People who furnish old country houses want to use the dead corner of a dining room or bedroom for linen and crockery. They ask for a tall painted corner cupboard in the French provincial manner, with panelled doors, an arched cornice and feet. It must shut out dust and lock with a key. Two people carry it in and fix it to the walls.

It stands in a square corner of plaster on masonry or studs, over a skirting board up to 20 mm thick and 150 mm high. Rooms are heated in winter and damp in summer. Across the grain, solid wood there changes by about 1.1% in a year, and nothing may split or jam.

The maker is a small furniture workshop. It has no carver and no press tools for metal.

| Target or limit | Value |
|---|---|
| Yearly volume | 40 |
| Height | at most 2,200 mm |
| Length taken along each wall | at most 950 mm |
| Clear width when open | at least 800 mm |
| Sweep of a door out from the front | at most 550 mm |
| Opening angle of a door | at least 110° |
| Storage area, all levels together | at least 0.75 m² |
| Clear height at every level | at least 330 mm |
| Load on each level | 25 kg, sagging at most 5 mm |
| Someone leaning on an open door | 250 N down at its free edge |
| Pull on the locked front | 200 N, stays shut |
| Empty mass | at most 65 kg |
| Workshop price | about 2,500 dollars |

# The design

**What the corner and the household ask**

Four loads matter.

- **Shelves:** 250 N on each level.
- **Leaning on a door:** 250 N down at the free edge of an open door.
- **Pulling the locked front:** 200 N.
- **Seasons:** 1.1% of movement across the grain. A 650 mm solid board moves 7 mm, so wide pieces must be stable or free to move.

**Filling a triangle**

| Choice | Taken | Alternative | Why it loses |
|---|---|---|---|
| Plan | flat front, triangular case | 150 mm side returns | a 1,040 mm front then takes 1,040/√2 + 150 + 55 cornice + 20 skirting = 960 mm of wall |
| Doors | a pair | one door | a leaf over a 920 mm opening sweeps more than 900 mm |
| Levels | four | three or five | three give 0.66 m²; five leave 293 mm clear |
| Door build | frame and panel | solid glued leaf | about 445 mm of width moves 4.9 mm, into a 2.5 mm gap |
| Case walls | 12 mm plywood | solid boards | 7 mm of movement across fixed shelves |
| Front timber | pine | oak | about 0.045 m³ at 200 kg/m³ more adds 9 kg, and it costs more |

The frame is 1,040 mm wide with a 920 mm opening. Two plywood backs run at 45° to a pine spine, which is the rear foot. The bottom and three shelves give 4 × 0.2214 = 0.89 m², at a pitch of 389 mm.

A front strip of 18 mm plywood, simply supported over 950 mm, bounds the sag. With E = 6,000 MPa and 250 N over 0.22 m², 5wL⁴/384EI gives about 4 mm. Creep under a standing load can add some 80%, making about 7 mm. Strips further back are shorter, and a 20 mm pine lipping stiffens the edge.

**Standing over a skirting board**

Four battens, 20 mm thick, hold the backs off the walls. They can be planed where the corner is out of square. With a door at 90°, 250 N acts 496 mm in front of the frame: 124 N·m. The upper wall screws are 1,627 mm above the floor, so they share a forward pull of about 76 N. Each 5 × 80 screw passes 12 mm of back and 20 mm of batten, leaving 48 mm in the wall. Masonry needs plugs; on studs, the screw moves along the batten to meet one.

The stiles run to the floor behind the plinth, which laps them by 10 mm. The legs therefore carry the weight, and the shaped feet are backed by upright grain.

**Doors that move with the seasons but stay square**

Each door is 30 mm thick. A 12 mm lip covers the frame, with 2.5 mm of clearance inside the opening. Only about 65 mm of stile width lies between the hinges' cross pins and the meeting edge outside the rails' shoulders, so a door grows about 0.7 mm.

Tenons are 24 mm long, and no glued one is wider than 70 mm: 70 × 1.1% = 0.8 mm. Wide rails have dry stubs beside it to keep the faces flush. The panels are 350 mm wide in grooves 356 mm apart; they swell 3.9 mm at most.

**Swinging a lipped door clear**

An axis in the gap beside the door's body would drive the lip, which reaches 12 mm further out, into the frame. Fiche hinges put the barrel in front of the frame, with its axis 7 mm outside the door's edge. The door lifts off its pins, which also lightens the carrying.

The hinges are 980 mm apart. The leaning load and about 75 N of door weight give some 140 N·m, or about 143 N pulling on the upper hinge. If one hinge carries all 325 N of weight, its curled 12 mm knuckle with an 8.2 mm bore bears on about 55 mm², at 325/55 = 5.9 MPa.

**Locking two doors with one key**

A surface lock on the right door throws its bolt into a keeper on the left. That alone would let both doors be pulled open together, so two slide bolts hold the left door to the frame. Nearly all of a 200 N pull reaches them. The upper takes 200 × 896/1,572 = 114 N on a 17 mm arm; a 10 × 5 bar sees 114 × 17/41.7 = 46 MPa.

The key is the door's pull. Lock, key and keeper are bought, since making them would cost an estimated 200 dollars a cupboard.

**Making 40 a year without carving or press tools**

| Pieces | Material | Process | What it asks of the shape |
|---|---|---|---|
| Stiles and rails | pine | sawn, then CNC routed | round-ended mortises; 3.5 mm inside corners |
| Panels | edge-glued pine | CNC routed | upright grain; room to swell |
| Cornice | pine strips, glued up | mitred, then routed along the arch | one section, no undercut |
| Plinth and cap | pine | sawn and routed | feet backed by the stiles |
| Backs, shelves, top, bottom | pine-faced plywood | routed from sheet | stock thicknesses; 4 mm housings |
| Spine, lipping, cleats, battens | pine | sawn and drilled | simple sections |
| Pegs | oak | sawn to length | 8 mm round |
| Hinge leaves | S355, 2 mm | laser cut, curled, drilled | outline of the saw-cut slot |
| Finials | S235 | turned | 8 mm stub, brazed in |
| Escutcheon | DC01, 1.5 mm | laser cut | webs wider than the sheet is thick |

Bought parts are the lock set, slide bolts, 8 × 60 dowel pins for the hinges, nails and wood screws. The front is painted and the inside left bare.

**Putting it together**

1. Join the frame rails to the stiles; glue and peg.
2. Fit plinth, cap and cornice, then the cleats. Nail the bottom rail to its cleats.
3. Add top and bottom, one back, the lipped shelves, the spine and the second back.
4. Drive in and cross-pin the frame's hinge leaves. Glue on the battens and screw the case to the walls.
5. Build each door round its loose panels, peg it and fit its hinge leaves.
6. Hang the left door and fit its slide bolts; hang the right door with its lock; insert the key.

**Check against the brief**

| Target | Verdict |
|---|---|
| 40 a year | not shown; no dedicated press tools or carving, but the hours must be worked out |
| Height | met, 1,969 mm |
| Wall length | met, 835 mm to the cornice's tip |
| Clear width | met, 920 mm |
| Door sweep | met, 496 mm from the frame's face |
| Opening angle | met, about 137° on the right door, where its key meets the wall |
| Storage area | met, 0.89 m² |
| Clear height | met inside, 346 mm under the top board's cleats and 371 mm elsewhere; at the sides the door opening leaves only 255 mm for reaching the top level, and the shelves must drop by 25, 50 and 75 mm to make that 330 mm |
| 25 kg a level | not shown; sag up to 4 mm, or 7 mm with creep. Work out the triangular board, and deepen its front edge if it passes 5 mm |
| 250 N on a door | to be tested |
| 200 N on the locked front | to be tested; slide bolt at 46 MPa |
| Mass | to be weighed; estimated at 57 kg, or 29 kg for each carrier |
| Skirting | no play: 20 mm clear of both walls in a square corner, less where battens are planed; they must be thicker |
| Dust | to be tested; the lips lap the frame by 12 mm but stand 0.8 mm off it, and may need a seal |
| Seasonal movement | met for the panels, 3.9 mm in 6 mm of play; to be tested for the glued joints |
| Price | to be costed before release; served by the bought lock, pine and plywood |

These weak spots stay open:

- There is no door stay, so the wall stops the doors and the right one lands on its key. A stay must stop them between 110° and 137°.
- The bottom board lies in open rebates. There it hangs on four screws, with cleats under its front. It needs ledges under its sides, and backs that reach lower to hold them.
- Each leg is only 20 mm thick behind the plinth. Dragging the loaded cupboard could put 260 N on one foot: 260 × 188/2,540 = 19 MPa. The legs must be thicker; until then it should be emptied and lifted.
- The 20 mm gap beside the stiles has no cover strip; the buyer must say if one is wanted.
- The top board's plywood edge shows in the crown of the open arch, and wants a lipping.
- The lock has one lever and no wards, so it keeps out children rather than thieves. Whether that is enough is still to be asked.

design.py (build123d, millimetres) builds the pieces and their assembly, and ends with product, the parts list, where each made piece names the folder of its shop programs. Its other words: bodies: what moves as one, the first standing still; joins: how the copies of a body hold; joints: a tree, each at 0 in the pose drawn; after: joints that move first; holds_by: the pair that keeps a setting, or hand, or load; lifts_off: kept on by its weight, or free to be pulled out; stops: copies that meet at the end of a range; followers: pushed along until they touch; springs: their two ends; order: each copy with the way it comes from, and how far; show: about six seconds of the product at work; stands: false if it is held, hung or bolted down; mounted: what a wall, door or bench holds; pushed: stays until it is moved on; carries: the load of its use; yearly: how many are made in a year; spec: the ratings, loads, sizes and flows of such a product. Part 1 of 2:

FILE: design.py
"""Painted two-door corner cupboard with an arched cornice.

Pieces of the front are drawn as seen: x across, y up, the face at z = 0. side is 1 on the right and -1 on the left.
"""
from functools import cache
from math import asin, copysign, cos, degrees, radians, sin, sqrt, tan

from build123d import *


# Frame
HALF, OPENING, THICK = 520, 460, 30  # from the middle to a stile's edges; thickness of frame and doors
LAND = 2
OUTSIDE = HALF + LAND  # backs, bevels and mitres lie at x + y = OUTSIDE
STILE_SECTION = [(0, -THICK), (OUTSIDE - OPENING - THICK, -THICK), (HALF - OPENING, -LAND), (HALF - OPENING, 0), (0, 0)]
PLINTH, PLINTH_CUT = 188, 80
PLINTH_LAP = THICK / 3  # the stile keeps two thirds, as the leg
FOOT_STEP, FOOT, FOOT_R = (388, 67), 449, 72
CAP_TOP, CAP_H, CAP_T = 210, 42, 21
CORNICE_LEVEL, CORNICE_H, CORNICE_T = 1758, 72, 55
HEAD = CORNICE_LEVEL + CORNICE_H

# Doors
DOOR_EDGE, DOOR_BOTTOM, DOOR_TOP = 472, 262, 1708
LIP, LIP_PLAY, GAP, FIT = 12, 0.8, 2.5, 0.2  # the play behind the lip keeps a door from binding at its hinges
LAP, DOOR_FACE = DOOR_EDGE - OPENING, LIP + LIP_PLAY
SILL, LINTEL = DOOR_BOTTOM + LAP, DOOR_TOP - LAP
RIGHT_SEAM, LEFT_SEAM = 10, 12  # the meeting edges, left of the middle
DOOR_MID, SIGHT, BAND = 232, 166, 24  # middle of the panels, half their visible width, width of their moulding
SHOULDER = SIGHT + BAND
LOWER, UPPER = (352, 838), (1068, 1575)  # heights at which each panel's two borders start
GROOVE, GROOVE_FRONT, TONGUE = 12, 13, 7.5
SIDE_PLAY, END_PLAY = 3, (0, 2.5)  # a panel stands in its lower groove and has its room above
RAISE = 4.5
CORNER_R = 3.5  # inside corners of routed outlines

# Curves: a straight is its length, an arc (radius, degrees to the left), a corner (0, degrees)
CORNICE_ARCH = [(140, 53), (210, -106), (140, 53)]
RAIL_ARCH = [(40, 53), (266, -106), (40, 53)]  # behind the cornice
DOOR_ARCH = [(230, 40), (440, -20), (30, -40), (440, -20), (230, 40)]
SCROLL = [15, (0, 80), (68, -145), (58, 100), (0, -85), 17, (0, 100), (38, -96), (44, 46)]
SCROLL_GROOVE = [19, (15, 66), (80, -131), (46, 75), 57, (50, -56), (32, 46)]

# Mouldings, from the edge up to the face
PANEL_MOULD = [("flat", 5), ("round", 4), ("flat", 5), ("cove", 3), ("flat", 7), ("step", 2)]
FIELD_MOULD = [("flat", 15), ("cove", 3), ("flat", 3), ("step", 1.5)]
EDGE_MOULD = [("round", 6), ("flat", 6), ("step", 2)]
SEAM_MOULD = [("round", 4), ("flat", 1), ("step", 1)]
CORNICE_MOULD = [("round", 6), ("flat", 12), ("step", 3), ("cove", 28), ("step", 3), ("flat", 5), ("round", 8), ("flat", 5), ("step", 3)]
CAP_MOULD = [("flat", 5), ("step", 1), ("flat", 12), ("cove", 5), ("flat", 4), ("round", 8)]
CAP_NOSE = [("round", 8)]

# Mortises and tenons, each from height to height
MORTISE, TENON, FRAME_CHEEK = 8, 24, 7.5
PEG_D, PEG_IN, PEG_PITCH = 8, 11, 40
GLUED, STUB = 70, 26  # no glued tenon is wider; further out a wide rail has dry stubs, which keep the faces flush and let it move
FRAME_TENONS = {"bottom": [(210, 262)], "top": [(1706, 1766)]}
LOWER_TENONS = {"bottom": [(290, 322)], "middle": [(870, 870 + STUB), (917, 917 + GLUED), (1008, 1008 + STUB)]}
MEETING_TENONS = {**LOWER_TENONS, "top": [(1650, 1650 + GLUED), (1762, 1762 + STUB)]}
HINGE_TENONS = {**LOWER_TENONS, "top": [(1595, 1595 + GLUED)]}
RAIL_LEVEL = {"bottom": LOWER[0], "middle": LOWER[1], "top": UPPER[1]}

# Case
BACK_T, BACK_W, BACK_START, HOUSING = 12, 650, 18, 4
SHELF_T, SHELF_COUNT, LIPPING = 18, 3, 20
SPINE_FRONT, CLEAT, CLEAT_L, CLEAT_X = 440, 25, 300, 270
INSIDE = OUTSIDE - BACK_T * sqrt(2)  # the backs' inner faces lie at x + y = INSIDE
BACK_H = HEAD - SILL + SHELF_T
SHELF_PITCH = (BACK_H - SHELF_T) / (SHELF_COUNT + 1)
LEVELS = [SILL - SHELF_T + k * SHELF_PITCH for k in range(SHELF_COUNT + 2)]
REBATE_R, POST_PITCH, SHELF_SCREW_X = 6, 430, (150, 480)
BATTEN = (500, 60, 20)  # the room's walls lie a batten's thickness behind the backs, so that the feet clear a skirting board

# Wood screws
SCREWS = {"case": (4, 35), "trim": (4, 45), "plinth": (4, 25), "lock": (3, 20), "catch": (3, 16), "wall": (5, 80)}  # diameter, length
CLEAR, PILOT = {3: 3.4, 4: 4.5, 5: 5.5}, {3: 2, 4: 2.8}

# Nails in the face of the bottom rail, two in each cleat
RAIL_NAIL, RAIL_NAIL_PITCH, RAIL_PILOT = (2.5, 50), 250, 2.3

# Fiche hinges
HINGE_LEVELS, KNUCKLE_L, KNUCKLE_BORE, LEAF_T, CURL = (472, 1452), 50, 8.2, 2, 300
KNUCKLE_R = (KNUCKLE_BORE - FIT) / 2 + LEAF_T  # curled small, then drilled to size
SWING = 177  # until the door meets the frame; the room's wall stops it at about 137
HINGE_X, HINGE_Y = DOOR_EDGE + 7, -KNUCKLE_R - LIP_PLAY
DOOR_LEAF, FRAME_LEAF, LEAF_NECK = 45, 31, 7  # from the axis to a leaf's tip, and to where it enters the wood
SLOT_D = 63  # the saw that cuts the slot; the leaf fills it
HINGE_PIN, PIN_OUT, CROSS_PIN, CROSS_PIN_AT = (8, 60), 25, (2.5, 25), (12, 16)
CROSS_PILOT = 2
FINIAL_D, FINIAL_STUB = 12, 10
FINIAL = [2, (1, -90), (1, 180), (1.5, -180), (1, 140), (6, -100), (1, 140), (1.5, -180), (1, 140), (4, -50), (16, -38), (2, -52)]  # ring, ball, ring, acorn

# Key and escutcheon
KEY_X, KEY_Z, KEY_D = 28, 1157, 7
KEY_COLLAR, KEY_BOW, BOW = 44, 62, (14, 9, 2)  # along the key; the bow's half axes and half thickness
ESCUTCHEON, ESCUTCHEON_DROP, BRAD, BRAD_PITCH, BRAD_PILOT = (18, 66, 1.5), 4, (1.5, 12), 44, 1.2

# Bought one-lever cupboard lock, measured from the key's axis
KEY_PIN, KEY_PIN_L, BIT_R, BIT_W, LEAD_IN = 4, 12, 13, 4, 1
CASE_X, CASE_Y, ROOM, FLANGE, LOCK_SHEET = (-26, 38), (-15.5, 42.5), 7, 11, 1.5
WORKS_T, PLAY = 3, 0.3  # sheet of bolt and lever; play on each side of a cut edge that slides
THROW, OVERRUN, TALON = 10, 0.8, radians(35)  # the bolt's throw, its room at each end, and the slope of the flanks that the key drives
BOLT_L, BOLT_Y, POST, POST_D, STUMP_D, STUMP_X = 61, (4.5, 24.5), (20, 19), 4, 2.5, 0
KEY_STOP = round(degrees(asin((BOLT_Y[0] - BIT_W / 2) / (BIT_R - BIT_W / 2))))  # above level, where the bit meets the bolt's lower edge
LEVER = [(-17, 8.5), (12, 8.5), (26, 14), (26, 27), (-17, 27)]
GATE_FLOOR, FENCE, LEVER_LIFT = 10.5, 2, 16
SPRING_POST, SPRING_T, SPRING_W, SPRING_LEG = (22, 34), 0.45, 6, 21.5
SPRING_EYE, SPRING_FLAT, SPRING_NECK = (2.2, 130), 0.5, (2.3, -56)  # one half, from the middle of the eye
KEEPER, KEEPER_SLOT = (30, 30, 8), (26, 5, 10)

# Slide bolts of the left door; their guides run to its top and bottom edges
CATCH_X, CATCH_TIPS, CATCH_REACH, CATCH_TRAVEL = -22, {-1: 261, 1: 1833}, 58, 18
CATCH_PLATE, CATCH_BAR, CATCH_KNOB = (28, 70, 1.5), (10, 5), (6, 12)
POCKET_D, POCKET_W, POCKET_ROOM, POCKET_FRONT = 40, 6, 2, THICK - DOOR_FACE + CATCH_PLATE[2]

SIDES = (1, -1)
DOWN, UP = (Align.CENTER, Align.CENTER, Align.MAX), (Align.CENTER, Align.CENTER, Align.MIN)


def trace(start, moves, end_x=None, shift=0):
    """The edges of a curve that sets out along +x and runs on straight to end_x; shift moves a smooth one to its left."""
    point, heading, edges = Vector(start[0], start[1] + shift), Vector(1, 0), []
    for move in moves:
        radius, turn = move if isinstance(move, tuple) else (None, 0)
        if radius is None:
            edges.append(Edge.make_line(point, point + heading * move))
        elif radius:
            chord = 2 * (radius - copysign(1, turn) * shift) * sin(radians(abs(turn) / 2))
            edges.append(Edge.make_tangent_arc(point, heading, point + heading.rotate(Axis.Z, turn / 2) * chord))
        point, heading = edges[-1] @ 1, heading.rotate(Axis.Z, turn)
    return edges if end_x is None else [*edges, Edge.make_line(point, (end_x, point.Y))]


def arch(arcs, level, half, shift=0):
    """A central arch with level ends, from left to right."""
    span = (trace((0, 0), arcs)[-1] @ 1).X
    return trace((-half, level), [half - span / 2, *arcs], half, shift)


def loop(*parts):
    """The edges of a closed outline: curves and points, joined by straights."""
    ends = [(p[0] @ 0, p[-1] @ 1) if isinstance(p, list) else (Vector(p), Vector(p)) for p in parts]
    edges = []
    for part, (_, end), (start, _) in zip(parts, ends, ends[1:] + ends[:1]):
        edges += (part if isinstance(part, list) else []) + [Edge.make_line(end, start)]
    return edges


def area(*parts):
    face = Face(Wire(loop(*parts)))
    return face if face.normal_at().Z > 0 else -face


def profile(mould):
    """The elements of a moulding as (kind, size, start, end); points are (distance from the edge, z)."""
    point, elements = Vector(0, -sum(size for kind, size in mould if kind != "flat")), []
    for kind, size in mould:
        end = point + Vector(size * (kind != "step"), size * (kind != "flat"))
        elements.append((kind, size, point, end))
        point = end
    return elements


def inside_corners(path, hand):
    """(point, way in, way out) where the path turns away from the wood, which lies to its left if hand is 1."""
    return [(a @ 1, a % 1, b % 0) for a, b in zip(path, path[1:]) if hand * (a % 1).cross(b % 0).Z < -0.1]


def cut_moulding(path, mould, hand):
    """Runs a moulding along the path, and mitres its inside corners."""
    elements = profile(mould)
    first, last = elements[0][2], elements[-1][3]
    with BuildSketch() as section:
        with BuildLine():
            for kind, size, start, end in elements:
                if kind in ("flat", "step"):
                    Line(start, end)
                else:
                    RadiusArc(start, end, size if kind == "round" else -size)
            Polyline(last, (last.X, 1), (-5, 1), (-5, first.Y), first)
        make_face()

    def across(point, way):
        return Plane(point, x_dir=way.rotate(Axis.Z, 90 * hand), z_dir=way * hand) * section.face()

    cuts = [Solid.sweep(across(edge @ 0, edge % 0), edge) for edge in path]
    for point, way_in, way_out in inside_corners(path, hand):
        cuts.append(Solid.extrude(across(point, way_in), way_in * 2 * last.X) & Solid.extrude(across(point, way_out), way_out * -2 * last.X))
    for cut in cuts:
        add(cut, mode=Mode.SUBTRACT)


def handed(part, side):
    return part if side > 0 else part.mirror(Plane.YZ)


def front(x, height, proud=0):
    """The place of a piece of the front."""
    return Plane.XZ.location * Pos(x, height, proud)


def door_part(side, level, sunk=0):
    return front(side * DOOR_MID, level, DOOR_FACE - sunk)


def behind(x, y, z):
    """A screw that goes in from the back of a piece."""
    return Pos(x, y, z) * Rot(0, 180, 0)


# Places
STILE_AT = {s: front(s * OPENING, 0) for s in SIDES}
FRAME_RAIL_AT = {"bottom": front(0, PLINTH), "top": front(0, LINTEL)}
PLINTH_AT, CAP_AT, CORNICE_AT = front(0, 0), front(0, CAP_TOP, CAP_T), front(0, CORNICE_LEVEL, CORNICE_T)
BACK_AT = {s: Plane((s * (OUTSIDE - BACK_START), BACK_START, HEAD - BACK_H / 2), x_dir=(-s, 1, 0), z_dir=(s, 1, 0)).location for s in SIDES}
BATTENS = [Pos(BACK_W / 2, s * 1.5 * SHELF_PITCH) for s in SIDES]  # on a back
SPINE_AT = Pos(0, SPINE_FRONT, 0)
DECK_AT = [Pos(0, THICK, z) for z in (LEVELS[0], LEVELS[-1])]
SHELF_AT = [Pos(0, THICK + LIPPING, z) for z in LEVELS[1:-1]]
CLEAT_AT = [deck * Pos(s * CLEAT_X, CLEAT / 2, -CLEAT / 2) for deck in DECK_AT for s in SIDES]
MEETING_AT = {s: front(s * (DOOR_MID - SHOULDER), DOOR_BOTTOM, DOOR_FACE) for s in SIDES}
HINGE_STILE_AT = {s: front(s * (DOOR_MID + SHOULDER), DOOR_BOTTOM, DOOR_FACE) for s in SIDES}
HINGE_AT = {s: [Pos(s * HINGE_X, HINGE_Y, z) for z in HINGE_LEVELS] for s in SIDES}
DOOR_LEAF_AT = {s: [h * Pos(0, 0, KNUCKLE_L / 2) * Rot(0, 90 - 90 * s, 0) for h in HINGE_AT[s]] for s in SIDES}
FRAME_LEAF_AT = {s: [h * Plane((0, 0, -KNUCKLE_L / 2), x_dir=(0, -1, 0), z_dir=(0, 0, -s)).location for h in HINGE_AT[s]] for s in SIDES}
CASE_AT = front(KEY_X, KEY_Z, DOOR_FACE - THICK - LOCK_SHEET)
KEEPER_AT = front(-KEY_X - CASE_X[0] - KEEPER[0] / 2, KEY_Z + sum(BOLT_Y) / 2, DOOR_FACE - THICK)
ESCUTCHEON_AT = front(KEY_X, KEY_Z, DOOR_FACE)
CATCH_AT = [front(CATCH_X, tip - way * CATCH_REACH, DOOR_FACE - THICK) * Rot(0, 180, 90 - 90 * way) for way, tip in CATCH_TIPS.items()]

# Fasteners, in the coordinates of the piece that they pass through; the rail nails in those of the cleat that they enter
POST_SCREWS = list(GridLocations(0, POST_PITCH, 1, 4))
STILE_SCREWS = [Pos(18, 0) * at for at in POST_SCREWS]
SPINE_SCREWS = [Pos(BACK_W - 12, 0) * at for at in POST_SCREWS]
SHELF_SCREWS = [Pos(x, 0) * at for x in SHELF_SCREW_X for at in GridLocations(0, SHELF_PITCH, 1, len(LEVELS))]
WALL_SCREWS = [at * behind(0, 0, -BACK_T) for at in BATTENS]  # from inside into wall plugs, or further along the batten into a stud
DECK_SCREWS = [Pos(s * CLEAT_X + x, CLEAT / 2, SHELF_T) for s in SIDES for x in (-60, 60)]
CLEAT_SCREWS = [Pos(x, CLEAT / 2, 0) * Rot(-90, 0, 0) for x in (-100, 100)]
RAIL_NAILS = [Pos(s * RAIL_NAIL_PITCH / 2, -CLEAT / 2 - THICK) * Rot(90, 0, 0) for s in SIDES]
PLINTH_SCREWS = [Pos(s * (OPENING + 18), CAP_TOP - CAP_H + 8) for s in SIDES]  # under the cap
CAP_SCREWS = [behind(x, CAP_TOP - CAP_H + 8, -THICK) for x in (-390, -130, 130, 390)]
CORNICE_SCREWS = [behind(p.X, p.Y, -THICK) for p in Wire(arch(CORNICE_ARCH, CORNICE_LEVEL - LINTEL, OPENING - 30, 41)).positions([0, 0.25, 0.5, 0.75, 1])]
LOCK_SCREWS = [behind(x, y, 0) for x in (-17, 17) for y in (CASE_Y[0] - FLANGE / 2, CASE_Y[1] + FLANGE / 2)]
KEEPER_SCREWS = [behind(0, s * (KEEPER[1] + FLANGE) / 2, -LOCK_SHEET) for s in SIDES]
CATCH_SCREWS = [Pos(0, 0, CATCH_PLATE[2]) * at for at in GridLocations(20, 48, 2, 2)]
BRADS = [Pos(0, y * BRAD_PITCH / 2 - ESCUTCHEON_DROP, ESCUTCHEON[2]) for y in (-1, 1)]


def on(places, fasteners):
    return [place * at for place in places for at in fasteners]


def countersink(screws, kind):
    d, length = SCREWS[kind]
    with Locations(*screws):
        CounterSinkHole(CLEAR[d] / 2, d, length, 90)


def pilot(place, screws, kind):
    """Pilot holes in the piece at place."""
    d, length = SCREWS[kind]
    with Locations(*[place.inverse() * at for at in screws]):
        Cylinder(PILOT[d] / 2, length + 1, align=DOWN, mode=Mode.SUBTRACT)


def pegs(spans):
    """Heights of the pegs: two in a wide tenon, one in a narrow one, none in a stub."""
    return [(a + b) / 2 + k * PEG_PITCH / 2 for a, b in spans if b - a > STUB for k in ((-1, 1) if b - a == GLUED else (0,))]


def every(tenons):
    return [span for spans in tenons.values() for span in spans]


def peg_holes(x, spans, level):
    with Locations(*[(x, y - level) for y in pegs(spans)]):
        Hole(PEG_D / 2, THICK)


def add_tenons(x, spans, level, cheek):
    """Tenons that stand out from the shoulder at x."""
    with BuildSketch(Plane.XY.offset(-cheek - FIT / 2)) as tenons:
        for a, b in spans:
            with Locations((x + copysign(TENON / 2, x), (a + b) / 2 - level)):
                Rectangle(TENON, b - a)
            with Locations(*[(x + copysign(CORNER_R, x), y - level) for y in (a, b)]):  # reliefs for the cutter
                Circle(CORNER_R, mode=Mode.SUBTRACT)
    extrude(tenons.sketch, FIT - MORTISE)
    peg_holes(x + copysign(PEG_IN, x), spans, level)


def cut_mortises(way, spans, level, cheek):
    """Round-ended mortises that run from the shoulder at x = 0 along way."""
    with BuildSketch(Plane.YZ) as slots:
        for a, b in spans:
            with Locations(((a + b) / 2 - level, -cheek - MORTISE / 2)):
                SlotCenterToCenter(b - a, MORTISE)
    extrude(slots.sketch, way * (TENON + 1), mode=Mode.SUBTRACT)
    peg_holes(way * PEG_IN, spans, level)


def cross_pins(reach):
    """A leaf's pins; they are driven from behind the door, and from the frame's inner edge."""
    entry = THICK - LIP + KNUCKLE_R if reach == DOOR_LEAF else HINGE_X - OPENING
    return [Pos(CROSS_PIN_AT[0] - reach, entry, s * CROSS_PIN_AT[1]) * Rot(-90, 0, 0) for s in SIDES]


def leaf_seat(reach):
    """The outline of both slot and leaf: driven home, the leaf bears on its edges and tip, and its holes meet the pilots."""
    with BuildSketch() as seat:
        with Locations((SLOT_D - reach, 0)):
            SlotCenterToCenter(SLOT_D, SLOT_D)
    return seat.sketch


def cut_leaf_slots(place, leaves, reach):
    leaves = [place.inverse() * leaf for leaf in leaves]
    for leaf in leaves:
        extrude(leaf * Plane.XZ.offset(-KNUCKLE_R).location * leaf_seat(reach), LEAF_T, mode=Mode.SUBTRACT)
    with Locations(*on(leaves, cross_pins(reach))):
        Cylinder(CROSS_PILOT / 2, CROSS_PIN[1] - 2, align=DOWN, mode=Mode.SUBTRACT)


def mitre_to_walls(proud):
    """Bevels both ends of a piece whose face stands proud of the frame."""
    for s in SIDES:
        split(bisect_by=Plane((s * (OUTSIDE + proud), 0, 0), z_dir=(-s, 0, 1)))


def cut_catch_pocket(way, level):
    """The blind slot in a frame rail's edge that takes a slide bolt."""
    with BuildSketch(Plane.XY.offset(-POCKET_FRONT)) as pocket:
        with Locations((CATCH_X, CATCH_TIPS[way] - level + way * (POCKET_ROOM - POCKET_D))):
            SlotCenterToCenter(POCKET_D, POCKET_D, rotation=90)
    extrude(pocket.sketch, -POCKET_W, mode=Mode.SUBTRACT)


def make_frame_stile(side):
    width = HALF - OPENING
    with BuildPart() as stile:
        with BuildSketch(Plane.XZ):
            Polygon(*STILE_SECTION, align=None)
        extrude(amount=-HEAD)
        Box(width, PLINTH, PLINTH_LAP, align=(Align.MIN, Align.MIN, Align.MAX), mode=Mode.SUBTRACT)
        cut_mortises(1, every(FRAME_TENONS), 0, FRAME_CHEEK)
        with BuildSketch(Plane(STILE_AT[1].inverse() * BACK_AT[1]).offset(-BACK_T)):  # rebate for the back
            with Locations((-FIT, -BACK_H / 2 - REBATE_R)):
                RectangleRounded(width, HEAD, REBATE_R, align=Align.MIN)
        extrude(amount=2 * BACK_T, mode=Mode.SUBTRACT)
        cut_leaf_slots(STILE_AT[1], FRAME_LEAF_AT[1], FRAME_LEAF)
        pilot(STILE_AT[1], on([BACK_AT[1]], STILE_SCREWS), "case")
        pilot(STILE_AT[1], on([PLINTH_AT], PLINTH_SCREWS[:1]), "plinth")
    return handed(stile.part, side)


def make_frame_top_rail():
    with BuildPart() as rail:
        with BuildSketch():
            add(area(arch(RAIL_ARCH, HEAD - LINTEL, OPENING), (OPENING, 0), (-OPENING, 0)))
            add(area(arch(DOOR_ARCH, LAP, OPENING, -LAP), (OPENING, -LAP), (-OPENING, -LAP)), mode=Mode.SUBTRACT)
        extrude(amount=-THICK)
        for s in SIDES:
            add_tenons(s * OPENING, FRAME_TENONS["top"], LINTEL, FRAME_CHEEK)
        cut_catch_pocket(1, LINTEL)
        countersink(CORNICE_SCREWS, "trim")
        pilot(FRAME_RAIL_AT["top"], on(CLEAT_AT[2:], CLEAT_SCREWS), "trim")
    return rail.part


def make_frame_bottom_rail():
    with BuildPart() as rail:
        Box(2 * OPENING, SILL - PLINTH, THICK, align=(Align.CENTER, Align.MIN, Align.MAX))
        for s in SIDES:
            add_tenons(s * OPENING, FRAME_TENONS["bottom"], PLINTH, FRAME_CHEEK)
        cut_catch_pocket(-1, PLINTH)
        pilot(FRAME_RAIL_AT["bottom"], on(CLEAT_AT[:2], CLEAT_SCREWS), "trim")
        with Locations(*on([FRAME_RAIL_AT["bottom"].inverse()], on(CLEAT_AT[:2], RAIL_NAILS))):
            Hole(RAIL_PILOT / 2, THICK)
    return rail.part


def make_plinth():
    with BuildPart() as plinth:
        with BuildSketch() as outline:
            with BuildLine():
                Polyline(FOOT_STEP, (FOOT_STEP[0], PLINTH_CUT), (0, PLINTH_CUT), (0, PLINTH), (HALF, PLINTH), (HALF, 0), (FOOT, 0))
                RadiusArc(FOOT_STEP, (FOOT, 0), FOOT_R)
            make_face()
            fillet(outline.vertices().sort_by_distance((FOOT_STEP[0], PLINTH_CUT))[0], CORNER_R)
            mirror(about=Plane.YZ)
        extrude(amount=-THICK)
        mitre_to_walls(0)
        with Locations(*[(s * HALF, PLINTH / 2, -PLINTH_LAP) for s in SIDES]):  # laps for the stiles
            Box(2 * (HALF - OPENING + FIT), PLINTH, THICK, align=DOWN, mode=Mode.SUBTRACT)
        countersink(CAP_SCREWS, "trim")
        countersink(PLINTH_SCREWS, "plinth")
    return plinth.part


def cap_edge(y):
    return trace((-OUTSIDE - CAP_T, y), [2 * (OUTSIDE + CAP_T)])

def make_plinth_cap():
    with BuildPart() as cap:
        Box(2 * (OUTSIDE + CAP_T), CAP_H, CAP_T, align=(Align.CENTER, Align.MAX, Align.MAX))
        cut_moulding(cap_edge(0), CAP_MOULD, -1)
        cut_moulding(cap_edge(-CAP_H), CAP_NOSE, 1)
        mitre_to_walls(CAP_T)
        pilot(CAP_AT, on([PLINTH_AT], CAP_SCREWS), "trim")
    return cap.part


def cornice_edge(shift=0):
    return arch(CORNICE_ARCH, 0, HALF + CORNICE_T, shift)


def cornice_outline():
    return cornice_edge(CORNICE_H), [edge.reversed() for edge in reversed(cornice_edge())]


def make_cornice():  # glued up from strips
    with BuildPart() as cornice:
        extrude(area(*cornice_outline()), -CORNICE_T)
        cut_moulding(cornice_edge(), CORNICE_MOULD, 1)
        mitre_to_walls(CORNICE_T)
        pilot(CORNICE_AT, on([FRAME_RAIL_AT["top"]], CORNICE_SCREWS), "trim")
    return cornice.part


def door_outline(inset=0):
    """Round the pair of doors, clockwise."""
    half, bottom = DOOR_EDGE - inset, DOOR_BOTTOM + inset
    return arch(DOOR_ARCH, DOOR_TOP, half, -inset), (half, bottom), (-half, bottom)


@cache
def door_slab():
    """Both doors as one, with the moulded lip; stiles and rails are trimmed to it."""
    with BuildPart() as slab:
        extrude(area(*door_outline()), -LIP)
        cut_moulding(loop(*door_outline()), EDGE_MOULD, -1)
        extrude(Pos(0, 0, -LIP) * area(*door_outline(LAP + GAP)), LIP - THICK)  # what enters the frame
    return slab.part


def round_panel(level, height, edges):
    """Lays a curve along the top of a panel, or turned about along its bottom; y is measured from level."""
    place = Pos(0, height - level) * Rot(0, 0, 0 if height in (LOWER[1], UPPER[1]) else 180)
    return [place * edge for edge in edges]


def border(level, height, run_out=0):
    """A rail's visible edge; all are scrolled but the lowest."""
    moves = [] if height == LOWER[0] else [SCROLL[0] + run_out, *SCROLL[1:]]
    return round_panel(level, height, trace((-SIGHT - run_out, 0), moves, SIGHT + run_out))


def groove_floor(level, height, play=0):
    return round_panel(level, height, trace((-SHOULDER, GROOVE), [] if height == LOWER[0] else SCROLL_GROOVE, SHOULDER, -play))


RAIL_BORDERS = {"bottom": [LOWER[0]], "middle": [LOWER[1], UPPER[0]], "top": [UPPER[1]]}


def door_rail(name):
    level, heights = RAIL_LEVEL[name], RAIL_BORDERS[name]
    with BuildPart() as rail:
        with BuildSketch() as plan:
            parts, mitres, notches = [], [], []
            for edges in [border(level, height) for height in heights]:
                way = edges[0] % 0
                ends = [edges[0] @ 0 + way.rotate(Axis.Z, 135) * BAND * sqrt(2), edges[-1] @ 1 + way.rotate(Axis.Z, 45) * BAND * sqrt(2)]
                parts += [ends[0], edges, ends[1]]
                mitres += ends
                notches += [point for point, _, _ in inside_corners(edges, 1)]
            if len(heights) == 1:
                parts += [end + way.rotate(Axis.Z, 90) * 2 * SIGHT for end in reversed(ends)]
            add(area(*parts))
            fillet([plan.vertices().sort_by_distance(point)[0] for point in mitres + notches], CORNER_R)
        extrude(amount=-THICK)
        add(Pos(-DOOR_MID, -level) * door_slab(), mode=Mode.INTERSECT)
        for height in heights:
            cut_moulding(border(level, height, BAND), PANEL_MOULD, 1)
            floor = groove_floor(level, height)
            away = (floor[0] % 0).rotate(Axis.Z, -90) * 2 * BAND
            extrude(Pos(0, 0, -GROOVE_FRONT) * area(floor, floor[-1] @ 1 + away, floor[0] @ 0 + 2 * away), -MORTISE, mode=Mode.SUBTRACT)
        add_tenons(-SHOULDER, MEETING_TENONS[name], level, GROOVE_FRONT)
        add_tenons(SHOULDER, HINGE_TENONS[name], level, GROOVE_FRONT)
    return rail.part


def make_door_top_rail(side):
    return handed(door_rail("top"), side)


def make_door_middle_rail(side):
    return handed(door_rail("middle"), side)


def make_door_bottom_rail():
    with BuildPart() as rail:
        add(door_rail("bottom"))
        pilot(door_part(-1, RAIL_LEVEL["bottom"]), on(CATCH_AT[:1], CATCH_SCREWS), "catch")  # one screw of the slide bolt enters the tenon
    return rail.part


def stile_edge(x, start=0, end=HEAD):
    return [Edge.make_line((x, start), (x, end))]


def door_stile(way, width, tenons):
    """A stile of the right door, whose moulded edge points along way; its origin is on the line of the rails' shoulders."""
    ends = sorted(p.Y for h in LOWER + UPPER for edges in [border(DOOR_BOTTOM, h)] for p in (edges[0] @ 0, edges[-1] @ 1) if p.X * way < 0)
    with BuildPart() as stile:
        with BuildSketch() as plan:
            strips = [p for a, b in (ends[:2], ends[2:]) for p in ((0, a - BAND), (way * BAND, a), (way * BAND, b), (0, b + BAND))]
            add(area((0, -1), *strips, (0, HEAD), (-way * width, HEAD), (-way * width, -1)))
            fillet([plan.vertices().sort_by_distance(p)[0] for p in strips if p[0] == 0], CORNER_R)
        extrude(amount=-THICK)
        add(Pos(way * SHOULDER - DOOR_MID, -DOOR_BOTTOM) * door_slab(), mode=Mode.INTERSECT)
        cut_moulding(stile_edge(way * BAND), PANEL_MOULD, way)
        with Locations((way * BAND, HEAD / 2, -GROOVE_FRONT)):
            Box(2 * GROOVE, HEAD, MORTISE, align=DOWN, mode=Mode.SUBTRACT)
        cut_mortises(-way, every(tenons), DOOR_BOTTOM, GROOVE_FRONT)
    return stile.part


def make_hinge_stile(side):
    with BuildPart() as stile:
        add(door_stile(-1, HALF - DOOR_MID - SHOULDER, HINGE_TENONS))
        cut_leaf_slots(HINGE_STILE_AT[1], DOOR_LEAF_AT[1], DOOR_LEAF)
    return handed(stile.part, side)


MEETING_W = {1: DOOR_MID - SHOULDER + RIGHT_SEAM, -1: DOOR_MID - SHOULDER - LEFT_SEAM}  # of the flat face
MEETING_BODY = DOOR_MID - SHOULDER - GAP / 2


def make_right_meeting_stile():
    with BuildPart() as stile:
        add(door_stile(1, MEETING_W[1], MEETING_TENONS))
        with Locations((-MEETING_BODY, 0, -LIP)):  # rebate over the left door
            Box(BAND, HEAD, THICK, align=(Align.MAX, Align.MIN, Align.MAX), mode=Mode.SUBTRACT)
        cut_moulding(stile_edge(-MEETING_W[1]), SEAM_MOULD, -1)
        extrude(MEETING_AT[1].inverse() * ESCUTCHEON_AT * keyhole(KEY_D + 2, KEY_D, BIT_R + 2), -THICK, mode=Mode.SUBTRACT)
        pilot(MEETING_AT[1], on([CASE_AT], LOCK_SCREWS), "lock")
        with Locations(*on([MEETING_AT[1].inverse() * ESCUTCHEON_AT], BRADS)):
            Hole(BRAD_PILOT / 2, BRAD[1] - 2)
    return stile.part


def make_left_meeting_stile():
    with BuildPart() as stile:
        add(handed(door_stile(1, MEETING_BODY, MEETING_TENONS), -1))
        with Locations((MEETING_W[-1], 0)):
            Box(BAND, HEAD, LIP + FIT, align=(Align.MIN, Align.MIN, Align.MAX), mode=Mode.SUBTRACT)
        cut_moulding(stile_edge(MEETING_W[-1]), SEAM_MOULD, 1)
        pilot(MEETING_AT[-1], on([KEEPER_AT], KEEPER_SCREWS), "lock")
        pilot(MEETING_AT[-1], on(CATCH_AT, CATCH_SCREWS), "catch")
    return stile.part


def panel_sight(heights):
    return [border(heights[0], height) for height in heights]


def raised_panel(heights):
    """Edge-glued boards with upright grain; the panel floats in its grooves."""
    lower, upper = [groove_floor(heights[0], height, play) for height, play in zip(heights, END_PLAY)]
    with BuildPart() as panel:
        extrude(area(*panel_sight(heights)), -RAISE)
        cut_moulding(loop(*panel_sight(heights)), FIELD_MOULD, -1)
        with BuildSketch(Plane.XY.offset(-RAISE)):
            add(area(lower, upper))
            for s in SIDES:  # the flanks of the scroll that it stands on have side play too
                add(Pos(s * SIDE_PLAY, 0) * area(lower, (-SHOULDER, HEAD), (SHOULDER, HEAD)), mode=Mode.INTERSECT)
            Rectangle(2 * (SIGHT + GROOVE - SIDE_PLAY), HEAD, mode=Mode.INTERSECT)
        extrude(amount=-TONGUE)
    return panel.part


def make_upper_panel(side):
    return handed(raised_panel(UPPER), side)


def make_lower_panel(side):
    return handed(raised_panel(LOWER), side)


def make_peg():  # oak, glued in flush
    with BuildPart() as peg:
        Cylinder(PEG_D / 2, THICK, align=DOWN)
    return peg.part


def make_back():
    with BuildPart() as back:
        Box(BACK_W, BACK_H, BACK_T, align=(Align.MIN, Align.CENTER, Align.MAX))
        with Locations((BACK_W / 2, 0, -BACK_T)), GridLocations(0, SHELF_PITCH, 1, len(LEVELS)):
            Box(BACK_W, SHELF_T + FIT, HOUSING, align=UP, mode=Mode.SUBTRACT)
        countersink(STILE_SCREWS + SPINE_SCREWS + SHELF_SCREWS, "case")
        countersink(WALL_SCREWS, "wall")
    return back.part


def make_wall_batten():  # fills the gap to the wall under a wall screw; planed down where the corner is out of square
    with BuildPart() as batten:
        Box(*BATTEN, align=UP)
        Hole(CLEAR[5] / 2)
    return batten.part


def make_spine():
    half = INSIDE - SPINE_FRONT
    with BuildPart() as spine:
        with BuildSketch():
            Trapezoid(2 * half, THICK, 45, align=(Align.CENTER, Align.MIN))
        extrude(amount=HEAD)
        pilot(SPINE_AT, on(BACK_AT.values(), SPINE_SCREWS), "case")
    return spine.part


def case_board(place):
    """A triangle with clipped corners, whose sides are screwed into the backs' housings, or into the rebates at their ends."""
    start, reach = place.position.Y, INSIDE + HOUSING * sqrt(2)
    with BuildPart() as board:
        with BuildSketch():
            Trapezoid(2 * (reach - start), SPINE_FRONT - start, 45, align=(Align.CENTER, Align.MIN))
            Rectangle(2 * (reach - start - HOUSING), 2 * SPINE_FRONT, mode=Mode.INTERSECT)
        extrude(amount=SHELF_T)
        pilot(place, on(BACK_AT.values(), SHELF_SCREWS), "case")
    return board.part


def make_shelf():
    return case_board(SHELF_AT[0])


def make_deck():  # top and bottom of the case
    with BuildPart() as deck:
        add(case_board(DECK_AT[0]))
        countersink(DECK_SCREWS, "case")
    return deck.part


def make_lipping():
    with BuildPart() as lipping:
        with BuildSketch():
            Trapezoid(2 * (INSIDE - THICK - 0.5), LIPPING, 45, align=(Align.CENTER, Align.MAX))
        extrude(amount=SHELF_T)
    return lipping.part


def make_cleat():
    with BuildPart() as cleat:
        Box(CLEAT_L, CLEAT, CLEAT)
        countersink(CLEAT_SCREWS, "trim")
        pilot(CLEAT_AT[0], on(DECK_AT[:1], DECK_SCREWS), "case")
    return cleat.part


def leaf_plan(reach):
    with BuildSketch() as plan:
        add(leaf_seat(reach))
        split(bisect_by=Plane.YZ.offset(-LEAF_NECK), keep=Keep.BOTTOM)
        Rectangle(LEAF_NECK, KNUCKLE_L, align=(Align.MAX, Align.CENTER))
        fillet(plan.vertices().group_by(Axis.X)[-2], LEAF_T / 2)
        with Locations(*[(at.position.X + PLAY / 2, at.position.Z) for at in cross_pins(reach)]):  # offset, so that the pins keep the leaf home
            Circle((CROSS_PIN[0] + PLAY) / 2, mode=Mode.SUBTRACT)
    return plan.sketch


def hinge_leaf(reach):
    with BuildPart() as leaf:
        with BuildSketch(Plane.YZ):
            with Locations((KNUCKLE_R - LEAF_T / 2, 0)):
                Rectangle(LEAF_T, KNUCKLE_L)
        revolve(axis=-Axis.Z, revolution_arc=CURL)
        with BuildSketch(Plane.XZ.offset(-KNUCKLE_R)):
            add(leaf_plan(reach))
        extrude(amount=LEAF_T)
        Hole(KNUCKLE_BORE / 2, KNUCKLE_L)
    return leaf.part


def make_door_leaf():
    return hinge_leaf(DOOR_LEAF)


def make_frame_leaf():
    return hinge_leaf(FRAME_LEAF)


def finial_outline():
    """From the knuckle to the tip: x runs along the axis, y is the radius."""
    return trace((0, FINIAL_D / 2 - 0.5), FINIAL)


def make_finial():
    outline, stub = finial_outline(), HINGE_PIN[0] / 2
    with BuildPart() as finial:
        with BuildSketch():
            add(area(outline, ((outline[-1] @ 1).X, 0), (-FINIAL_STUB, 0), (-FINIAL_STUB, stub), (0, stub)))
        revolve(axis=Axis.X)
    return finial.part


def keyhole(d=KEY_D + 1, width=BIT_W + 1, length=BIT_R + 1):
    with BuildSketch() as hole:
        Circle(d / 2)
        with Locations((0, -length / 2)):
            SlotOverall(length, width, rotation=90)
    return hole.sketch


def lock_outline(across=0, along=0, radius=2):
    """The outline of the case, grown on each side."""
    with BuildSketch() as outline:
        with Locations((sum(CASE_X) / 2, sum(CASE_Y) / 2)):
            RectangleRounded(CASE_X[1] - CASE_X[0] + 2 * across, CASE_Y[1] - CASE_Y[0] + 2 * along, radius)
    return outline.sketch


def make_lock_plate():  # comes riveted to the case
    with BuildPart() as plate:
        with BuildSketch():
            add(lock_outline(along=FLANGE))
            add(keyhole(), mode=Mode.SUBTRACT)
        extrude(amount=LOCK_SHEET)
        chamfer(plate.faces().sort_by(Axis.Z)[-1].inner_wires()[0].edges(), LEAD_IN)
        countersink(LOCK_SCREWS, "lock")
    return plate.part


def make_lock_case():
    with BuildPart() as case:
        extrude(lock_outline(), -ROOM - LOCK_SHEET)
        extrude(lock_outline(-LOCK_SHEET, -LOCK_SHEET, 0.5), -ROOM, mode=Mode.SUBTRACT)
        with Locations((*POST, 0), (*SPRING_POST, 0)):
            Cylinder((POST_D - FIT) / 2, ROOM, align=DOWN)
        with Locations((0, 0, -ROOM)):  # the pointed pin stands out through the plate, and centres the key first
            Cylinder((KEY_PIN - FIT) / 2, KEY_PIN_L, align=UP)
        chamfer(case.edges().sort_by(Axis.Z)[-1], 1.5 * LEAD_IN)
        with Locations((CASE_X[0], sum(BOLT_Y) / 2)):  # mouth for the bolt
            Box(3 * LOCK_SHEET, BOLT_Y[1] - BOLT_Y[0] + 2 * PLAY, WORKS_T + 2 * PLAY, align=DOWN, mode=Mode.SUBTRACT)
    return case.part


def make_lock_bolt():
    apex = (BIT_R - THROW / 2 * cos(TALON)) / sin(TALON)  # at each end of the throw, one flank touches the key's circle
    with BuildPart() as bolt:
        with BuildSketch() as plan:
            with Locations((CASE_X[0], BOLT_Y[0])):
                Rectangle(BOLT_L, BOLT_Y[1] - BOLT_Y[0], align=Align.MIN)
            with Locations((THROW / 2, 0)):  # talon
                Polygon((-apex * tan(TALON), 0), (apex * tan(TALON), 0), (0, apex), align=None, mode=Mode.SUBTRACT)
            fillet(plan.vertices(), BIT_W / 2)
            with Locations((POST[0] + THROW / 2, POST[1])):
                SlotOverall(POST_D - FIT + THROW + 2 * OVERRUN, POST_D - FIT + 2 * PLAY, mode=Mode.SUBTRACT)
        extrude(amount=WORKS_T)
        with Locations((STUMP_X, POST[1])):
            Cylinder(STUMP_D / 2, WORKS_T, align=DOWN)
        split(bisect_by=Plane((CASE_X[0] + LEAD_IN, 0, WORKS_T), z_dir=(1, 0, -1)))  # bevel that leads it into the keeper
    return bolt.part


def make_lock_lever():
    roof, pocket = POST[1] + STUMP_D / 2, STUMP_D + 2 * OVERRUN
    with BuildPart() as lever:
        with BuildSketch() as plan:
            Polygon(*LEVER, align=None)
            fillet(plan.vertices(), CORNER_R)
            with Locations(POST):
                Circle(POST_D / 2, mode=Mode.SUBTRACT)
            with Locations((STUMP_X - THROW / 2, GATE_FLOOR)):  # gate, and a pocket on each side of the fence
                RectangleRounded(THROW + pocket + 3, roof - FENCE - GATE_FLOOR, 1, align=(Align.CENTER, Align.MIN), mode=Mode.SUBTRACT)
            with Locations((STUMP_X, roof), (STUMP_X - THROW, roof)):
                RectangleRounded(pocket, 2 * FENCE, 1, align=(Align.CENTER, Align.MAX), mode=Mode.SUBTRACT)
        extrude(amount=WORKS_T)
    return lever.part


def spring_half(shift=0):
    """Round the post, through the neck and out along a leg; shift -SPRING_T gives the outer face."""
    return trace((0, -SPRING_EYE[0]), [SPRING_EYE, SPRING_FLAT, SPRING_NECK, SPRING_LEG], shift=shift)


def make_lock_spring():  # a hairpin of strip, its eye captive on a post, pressed between lever and case
    with BuildPart() as spring:
        with BuildSketch():
            add(area(spring_half(), [edge.reversed() for edge in reversed(spring_half(-SPRING_T))]))
            mirror(about=Plane.YZ)
        extrude(amount=SPRING_W)
    return spring.part


def make_key():  # comes with the lock
    with BuildPart() as key:
        with BuildSketch():
            SlotCenterToCenter(2 * BIT_R - BIT_W, BIT_W)
            split(bisect_by=Plane.YZ)
        extrude(amount=2 * WORKS_T)
        Cylinder(KEY_D / 2, KEY_BOW - BOW[1] + 1, align=UP)
        with Locations((0, 0, KEY_COLLAR)):
            Torus(KEY_D / 2, 1.2)
        with BuildSketch(Plane.XZ.shift_origin((0, 0, KEY_BOW))):
            SlotOverall(2 * (BOW[0] + BOW[2]), 2 * (BOW[1] + BOW[2]))
            SlotOverall(2 * (BOW[0] - BOW[2]), 2 * (BOW[1] - BOW[2]), mode=Mode.SUBTRACT)
        bow = extrude(amount=BOW[2], both=True, mode=Mode.PRIVATE)
        add(bow.fillet(BOW[2] - 0.5, [edge for edge in bow.edges() if abs(edge.center().Y) > BOW[2] - 0.1]))
        with Locations(Rot(180, 0, 0)):
            CounterSinkHole(KEY_PIN / 2, KEY_PIN / 2 + LEAD_IN, KEY_PIN_L + 1, 60)
    return key.part

def make_keeper():  # comes with the lock
    with BuildPart() as keeper:
        Box(*KEEPER, align=DOWN)
        Box(KEEPER[0], KEEPER[1] + 2 * FLANGE, LOCK_SHEET, align=DOWN)
        with Locations((KEEPER[0] / 2, 0, -LOCK_SHEET)):
            Box(2 * KEEPER_SLOT[2], *KEEPER_SLOT[:2], align=DOWN, mode=Mode.SUBTRACT)
        chamfer(keeper.faces().sort_by(Axis.X)[-1].inner_wires()[0].edges(), LEAD_IN)
        countersink(KEEPER_SCREWS, "lock")
    return keeper.part


def make_escutcheon():
    width, height, thickness = ESCUTCHEON
    with BuildPart() as plate:
        with BuildSketch() as plan:
            with BuildLine():
                for s in SIDES:
                    ThreePointArc((0, height / 2 - ESCUTCHEON_DROP), (s * width / 2, -ESCUTCHEON_DROP), (0, -height / 2 - ESCUTCHEON_DROP))
            make_face()
            fillet(plan.vertices(), 1.5)
            add(keyhole(), mode=Mode.SUBTRACT)
            with Locations(*[(0, at.position.Y) for at in BRADS]):
                Circle(BRAD[0] / 2 + FIT, mode=Mode.SUBTRACT)
        extrude(amount=thickness)
    return plate.part


def make_catch_body():
    with BuildPart() as body:
        Box(*CATCH_PLATE, align=UP)
        Box(CATCH_BAR[0] + 3, CATCH_PLATE[1], 2 * CATCH_PLATE[2] + CATCH_BAR[1], align=UP)
        with Locations((0, 0, CATCH_PLATE[2])):
            Box(CATCH_BAR[0] + 2 * FIT, CATCH_PLATE[1], CATCH_BAR[1] + 2 * FIT, align=UP, mode=Mode.SUBTRACT)
        with BuildSketch(Plane.XY.offset(CATCH_PLATE[2])):
            SlotCenterToCenter(CATCH_TRAVEL, CATCH_KNOB[0] + FIT, rotation=90)
        extrude(amount=2 * CATCH_BAR[1], mode=Mode.SUBTRACT)
        countersink(CATCH_SCREWS, "catch")
    return body.part


def make_catch_bolt():
    with BuildPart() as bolt:
        with Locations((0, CATCH_REACH, CATCH_PLATE[2] + FIT)):
            Box(CATCH_BAR[0], CATCH_REACH + CATCH_PLATE[1] / 2 - CATCH_TRAVEL, CATCH_BAR[1], align=(Align.CENTER, Align.MAX, Align.MIN))
        chamfer(bolt.edges().group_by(Axis.Y)[-1], 1.5 * LEAD_IN)
        with Locations((0, CATCH_TRAVEL / 2, CATCH_BAR[1])):
            Cylinder(CATCH_KNOB[0] / 2, CATCH_KNOB[1], align=UP)
    return bolt.part


def make_screw(kind):  # countersunk wood screw
    d, length = SCREWS[kind]
    with BuildPart() as screw:
        with BuildSketch(Plane.XZ):
            Polygon((0, 0), (0, -length), (0.04 * d, -length), (d / 2, 1.2 * d - length), (d / 2, -d / 2), (d, 0), align=None)
        revolve()
    return screw.part


def make_pin(d, length):  # ISO 2338 dowel pin
    with BuildPart() as pin:
        Cylinder(d / 2, length, align=UP)
        chamfer(pin.edges().filter_by(GeomType.CIRCLE), d / 10)
    return pin.part


def make_nail(d, length):
    with BuildPart() as nail:
        Cylinder(d / 2, length, align=DOWN)
        Cylinder(d, d / 2, align=UP)
        fillet(nail.edges().sort_by(Axis.Z)[-1], 0.4 * d)
    return nail.part


PANEL_SUNK = GROOVE_FRONT + (MORTISE - TONGUE) / 2 - RAISE
FRAME_PEGS = [front(s * (OPENING + PEG_IN), y) for s in SIDES for y in pegs(every(FRAME_TENONS))]
DOOR_PEGS = [front(s * (DOOR_MID + way * (SHOULDER + PEG_IN)), y, DOOR_FACE)
             for s in SIDES for way, tenons in ((-1, MEETING_TENONS), (1, HINGE_TENONS)) for y in pegs(every(tenons))]
SPRING_AT = CASE_AT * Pos(*SPRING_POST, -(ROOM + SPRING_W) / 2) * Rot(0, 0, 90)

if __name__ == "__main__":
    peg, bottom_rail, back, shelf, deck, lipping, cleat = make_peg(), make_door_bottom_rail(), make_back(), make_shelf(), make_deck(), make_lipping(), make_cleat()
    door_leaf, frame_leaf, finial, hinge_pin, cross_pin = make_door_leaf(), make_frame_leaf(), make_finial(), make_pin(*HINGE_PIN), make_nail(*CROSS_PIN)
    catch_body, catch_bolt, brad, screw = make_catch_body(), make_catch_bolt(), make_nail(*BRAD), {kind: make_screw(kind) for kind in SCREWS}
    batten, rail_nail, hinges = make_wall_batten(), make_nail(*RAIL_NAIL), HINGE_AT[1] + HINGE_AT[-1]
    assembly = Compound(children=[
        STILE_AT[1] * make_frame_stile(1),  # Right frame stile-1
        STILE_AT[-1] * make_frame_stile(-1),  # Left frame stile-1
        FRAME_RAIL_AT["top"] * make_frame_top_rail(),  # Frame top rail-1
        FRAME_RAIL_AT["bottom"] * make_frame_bottom_rail(),  # Frame bottom rail-1
        *[at * peg for at in FRAME_PEGS],  # Frame peg
        PLINTH_AT * make_plinth(),  # Plinth-1
        CAP_AT * make_plinth_cap(),  # Plinth cap-1
        CORNICE_AT * make_cornice(),  # Cornice-1
        *[at * back for at in BACK_AT.values()],  # Back
        *[at * batten for at in on(BACK_AT.values(), BATTENS)],  # Wall batten
        SPINE_AT * make_spine(),  # Spine-1
        *[at * deck for at in DECK_AT],  # Deck
        *[at * shelf for at in SHELF_AT],  # Shelf
        *[at * lipping for at in SHELF_AT],  # Lipping
        *[at * cleat for at in CLEAT_AT],  # Cleat
        *[at * rail_nail for at in on(CLEAT_AT[:2], RAIL_NAILS)],  # Rail nail
        HINGE_STILE_AT[1] * make_hinge_stile(1),  # Right hinge stile-1
        HINGE_STILE_AT[-1] * make_hinge_stile(-1),  # Left hinge stile-1
        MEETING_AT[1] * make_right_meeting_stile(),  # Right meeting stile-1
        MEETING_AT[-1] * make_left_meeting_stile(),  # Left meeting stile-1
        door_part(1, RAIL_LEVEL["top"]) * make_door_top_rail(1),  # Right top rail-1
        door_part(-1, RAIL_LEVEL["top"]) * make_door_top_rail(-1),  # Left top rail-1
        door_part(1, RAIL_LEVEL["middle"]) * make_door_middle_rail(1),  # Right middle rail-1
        door_part(-1, RAIL_LEVEL["middle"]) * make_door_middle_rail(-1),  # Left middle rail-1
        *[door_part(s, RAIL_LEVEL["bottom"]) * bottom_rail for s in SIDES],  # Door bottom rail
        door_part(1, UPPER[0], PANEL_SUNK) * make_upper_panel(1),  # Right upper panel-1
        door_part(-1, UPPER[0], PANEL_SUNK) * make_upper_panel(-1),  # Left upper panel-1
        door_part(1, LOWER[0], PANEL_SUNK) * make_lower_panel(1),  # Right lower panel-1
        door_part(-1, LOWER[0], PANEL_SUNK) * make_lower_panel(-1),  # Left lower panel-1
        *[at * peg for at in DOOR_PEGS],  # Door peg
        *[at * door_leaf for s in SIDES for at in DOOR_LEAF_AT[s]],  # Door leaf
        *[at * frame_leaf for s in SIDES for at in FRAME_LEAF_AT[s]],  # Frame leaf
        *[at * Rot(0, turn, 0) * Pos(KNUCKLE_L, 0) * finial for turn in (-90, 90) for at in hinges],  # Finial
        *[at * Pos(0, 0, PIN_OUT - HINGE_PIN[1]) * hinge_pin for at in hinges],  # Hinge pin
        *[at * cross_pin for s in SIDES for at in on(DOOR_LEAF_AT[s], cross_pins(DOOR_LEAF))],  # Cross pin
        *[at * cross_pin for s in SIDES for at in on(FRAME_LEAF_AT[s], cross_pins(FRAME_LEAF))],  # Cross pin
        CASE_AT * make_lock_case(),  # Lock case-1
        CASE_AT * make_lock_plate(),  # Lock plate-1
        CASE_AT * Pos(0, 0, -PLAY - WORKS_T) * make_lock_bolt(),  # Lock bolt-1
        CASE_AT * Pos(0, 0, PLAY - ROOM) * make_lock_lever(),  # Lock lever-1
        SPRING_AT * make_lock_spring(),  # Lock spring-1
        CASE_AT * Pos(0, 0, -ROOM / 2 - WORKS_T) * make_key(),  # Key-1
        KEEPER_AT * make_keeper(),  # Keeper-1
        ESCUTCHEON_AT * make_escutcheon(),  # Escutcheon-1
        *[at * brad for at in on([ESCUTCHEON_AT], BRADS)],  # Brad
        *[at * catch_body for at in CATCH_AT],  # Slide bolt body
        *[at * catch_bolt for at in CATCH_AT],  # Slide bolt
        *[at * screw["case"] for at in on(BACK_AT.values(), STILE_SCREWS + SPINE_SCREWS + SHELF_SCREWS)],  # Back screw
        *[at * screw["case"] for at in on(DECK_AT, DECK_SCREWS)],  # Deck screw
        *[at * screw["trim"] for at in on([PLINTH_AT], CAP_SCREWS) + on([FRAME_RAIL_AT["top"]], CORNICE_SCREWS)],  # Trim screw
        *[at * screw["trim"] for at in on(CLEAT_AT, CLEAT_SCREWS)],  # Cleat screw
        *[at * screw["plinth"] for at in on([PLINTH_AT], PLINTH_SCREWS)],  # Plinth screw
        *[at * screw["lock"] for at in on([CASE_AT], LOCK_SCREWS)],  # Lock screw
        *[at * screw["lock"] for at in on([KEEPER_AT], KEEPER_SCREWS)],  # Keeper screw
        *[at * screw["catch"] for at in on(CATCH_AT, CATCH_SCREWS)],  # Bolt screw
        *[at * screw["wall"] for at in on(BACK_AT.values(), WALL_SCREWS)],  # Wall screw
    ])

PALE, DARK, IRON = "#a9bd98 paint", "#5f8878 paint", "#8a9278 paint"


def made(material, finish, *names):
    return {name: {"folder": name.lower().replace(" ", "_"), "material": material, "finish": finish} for name in names}


def copies(name, last, first=1):
    return [f"{name}-{k}" for k in range(first, last + 1)]


def put(names, way=None, travel=40, **more):
    return {"put": names if isinstance(names, list) else [names], **({"from": way, "travel": travel} if way else {}), **more}


HAND = {1: "Right", -1: "Left"}
NUMBER = {1: 1, -1: 2}
HINGES = {1: (1, 2), -1: (3, 4)}
PEGS_A_DOOR = len(DOOR_PEGS) // 2
SCREWS_A_BACK = len(STILE_SCREWS + SPINE_SCREWS + SHELF_SCREWS)
LOCK = ["Lock case", "Lock plate", "Lock bolt", "Lock lever", "Lock spring"]
WORKS = ["Lock case-1", "Lock plate-1", "Lock spring-1", *copies("Lock screw", 4), "Escutcheon-1", *copies("Brad", 2)]
CATCHES = ["Keeper-1", *copies("Keeper screw", 2), *copies("Slide bolt body", 2), *copies("Bolt screw", 8)]
TO_ROOM, TO_WALL, UPWARD, DOWNWARD = [0, -1, 0], [0, 1, 0], [0, 0, 1], [0, 0, -1]


def rail_copy(side, name):
    return f"Door bottom rail-{NUMBER[side]}" if name == "bottom" else f"{HAND[side]} {name} rail-1"


def door_pegs(side):
    return copies("Door peg", NUMBER[side] * PEGS_A_DOOR, (NUMBER[side] - 1) * PEGS_A_DOOR + 1)


def door_pins(side, frame=False):
    first = 4 * NUMBER[side] - 3 + 8 * frame
    return copies("Cross pin", first + 3, first)


def door_body(side):
    wood = [f"{HAND[side]} {name}-1" for name in ("hinge stile", "meeting stile", "upper panel", "lower panel")]
    iron = [f"{name}-{k}" for name in ("Door leaf", "Finial") for k in HINGES[side]]
    return wood + [rail_copy(side, name) for name in RAIL_LEVEL] + door_pegs(side) + iron + door_pins(side)


def door_joins(side):
    """Each rail has one tenon at each end that is glued and pegged; stubs, shoulders and mitres stay dry, and the panels stand unglued in their grooves."""
    stiles = {f"{HAND[side]} meeting stile-1": MEETING_TENONS, f"{HAND[side]} hinge stile-1": HINGE_TENONS}
    pegged = [stile for stile, tenons in stiles.items() for _ in pegs(every(tenons))]
    panels = [[f"{HAND[side]} {panel} panel-1", rail_copy(side, rail), "rests"] for panel, rail in (("upper", "middle"), ("lower", "bottom"))]
    tenons = [[rail_copy(side, name), stile, "glue"] for name in RAIL_LEVEL for stile in stiles]
    return tenons + [[peg, stile, "glue"] for peg, stile in zip(door_pegs(side), pegged)] + panels


def door_steps(side):
    hand = HAND[side]
    return [put(rail_copy(side, "middle")),
            put(f"{hand} upper panel-1", UPWARD, 100), put(rail_copy(side, "top"), UPWARD, 100),
            put(f"{hand} lower panel-1", DOWNWARD, 100), put(rail_copy(side, "bottom"), DOWNWARD),
            put(f"{hand} hinge stile-1", [side, 0, 0], 60), put(f"{hand} meeting stile-1", [-side, 0, 0], 60), put(door_pegs(side), TO_ROOM),
            put([f"@door hinge {k}" for k in HINGES[side]], [side, 0, 0], 50), put(door_pins(side), TO_WALL)]


def hang(side):
    swing = {"at": [side * HINGE_X, HINGE_Y, 0], "axis": [0, 0, side], "angle": 90}
    return put(f"@{HAND[side].lower()} door", turn=swing, path=[[0, 0, PIN_OUT + 5], [0, -100, 0]])


def in_lock(x, y):
    return list((CASE_AT * Pos(x, y, WORKS_T / 2 - ROOM)).position)


SPRING_TIP = SPRING_POST[0] - (spring_half(-SPRING_T)[-1] @ 1).Y
SHUT = -round(degrees(LIP_PLAY / HINGE_X), 1)  # a door pushed home on its lip

product = {
    "name": "Two-door corner cupboard with arched cornice",
    "yearly": 40,
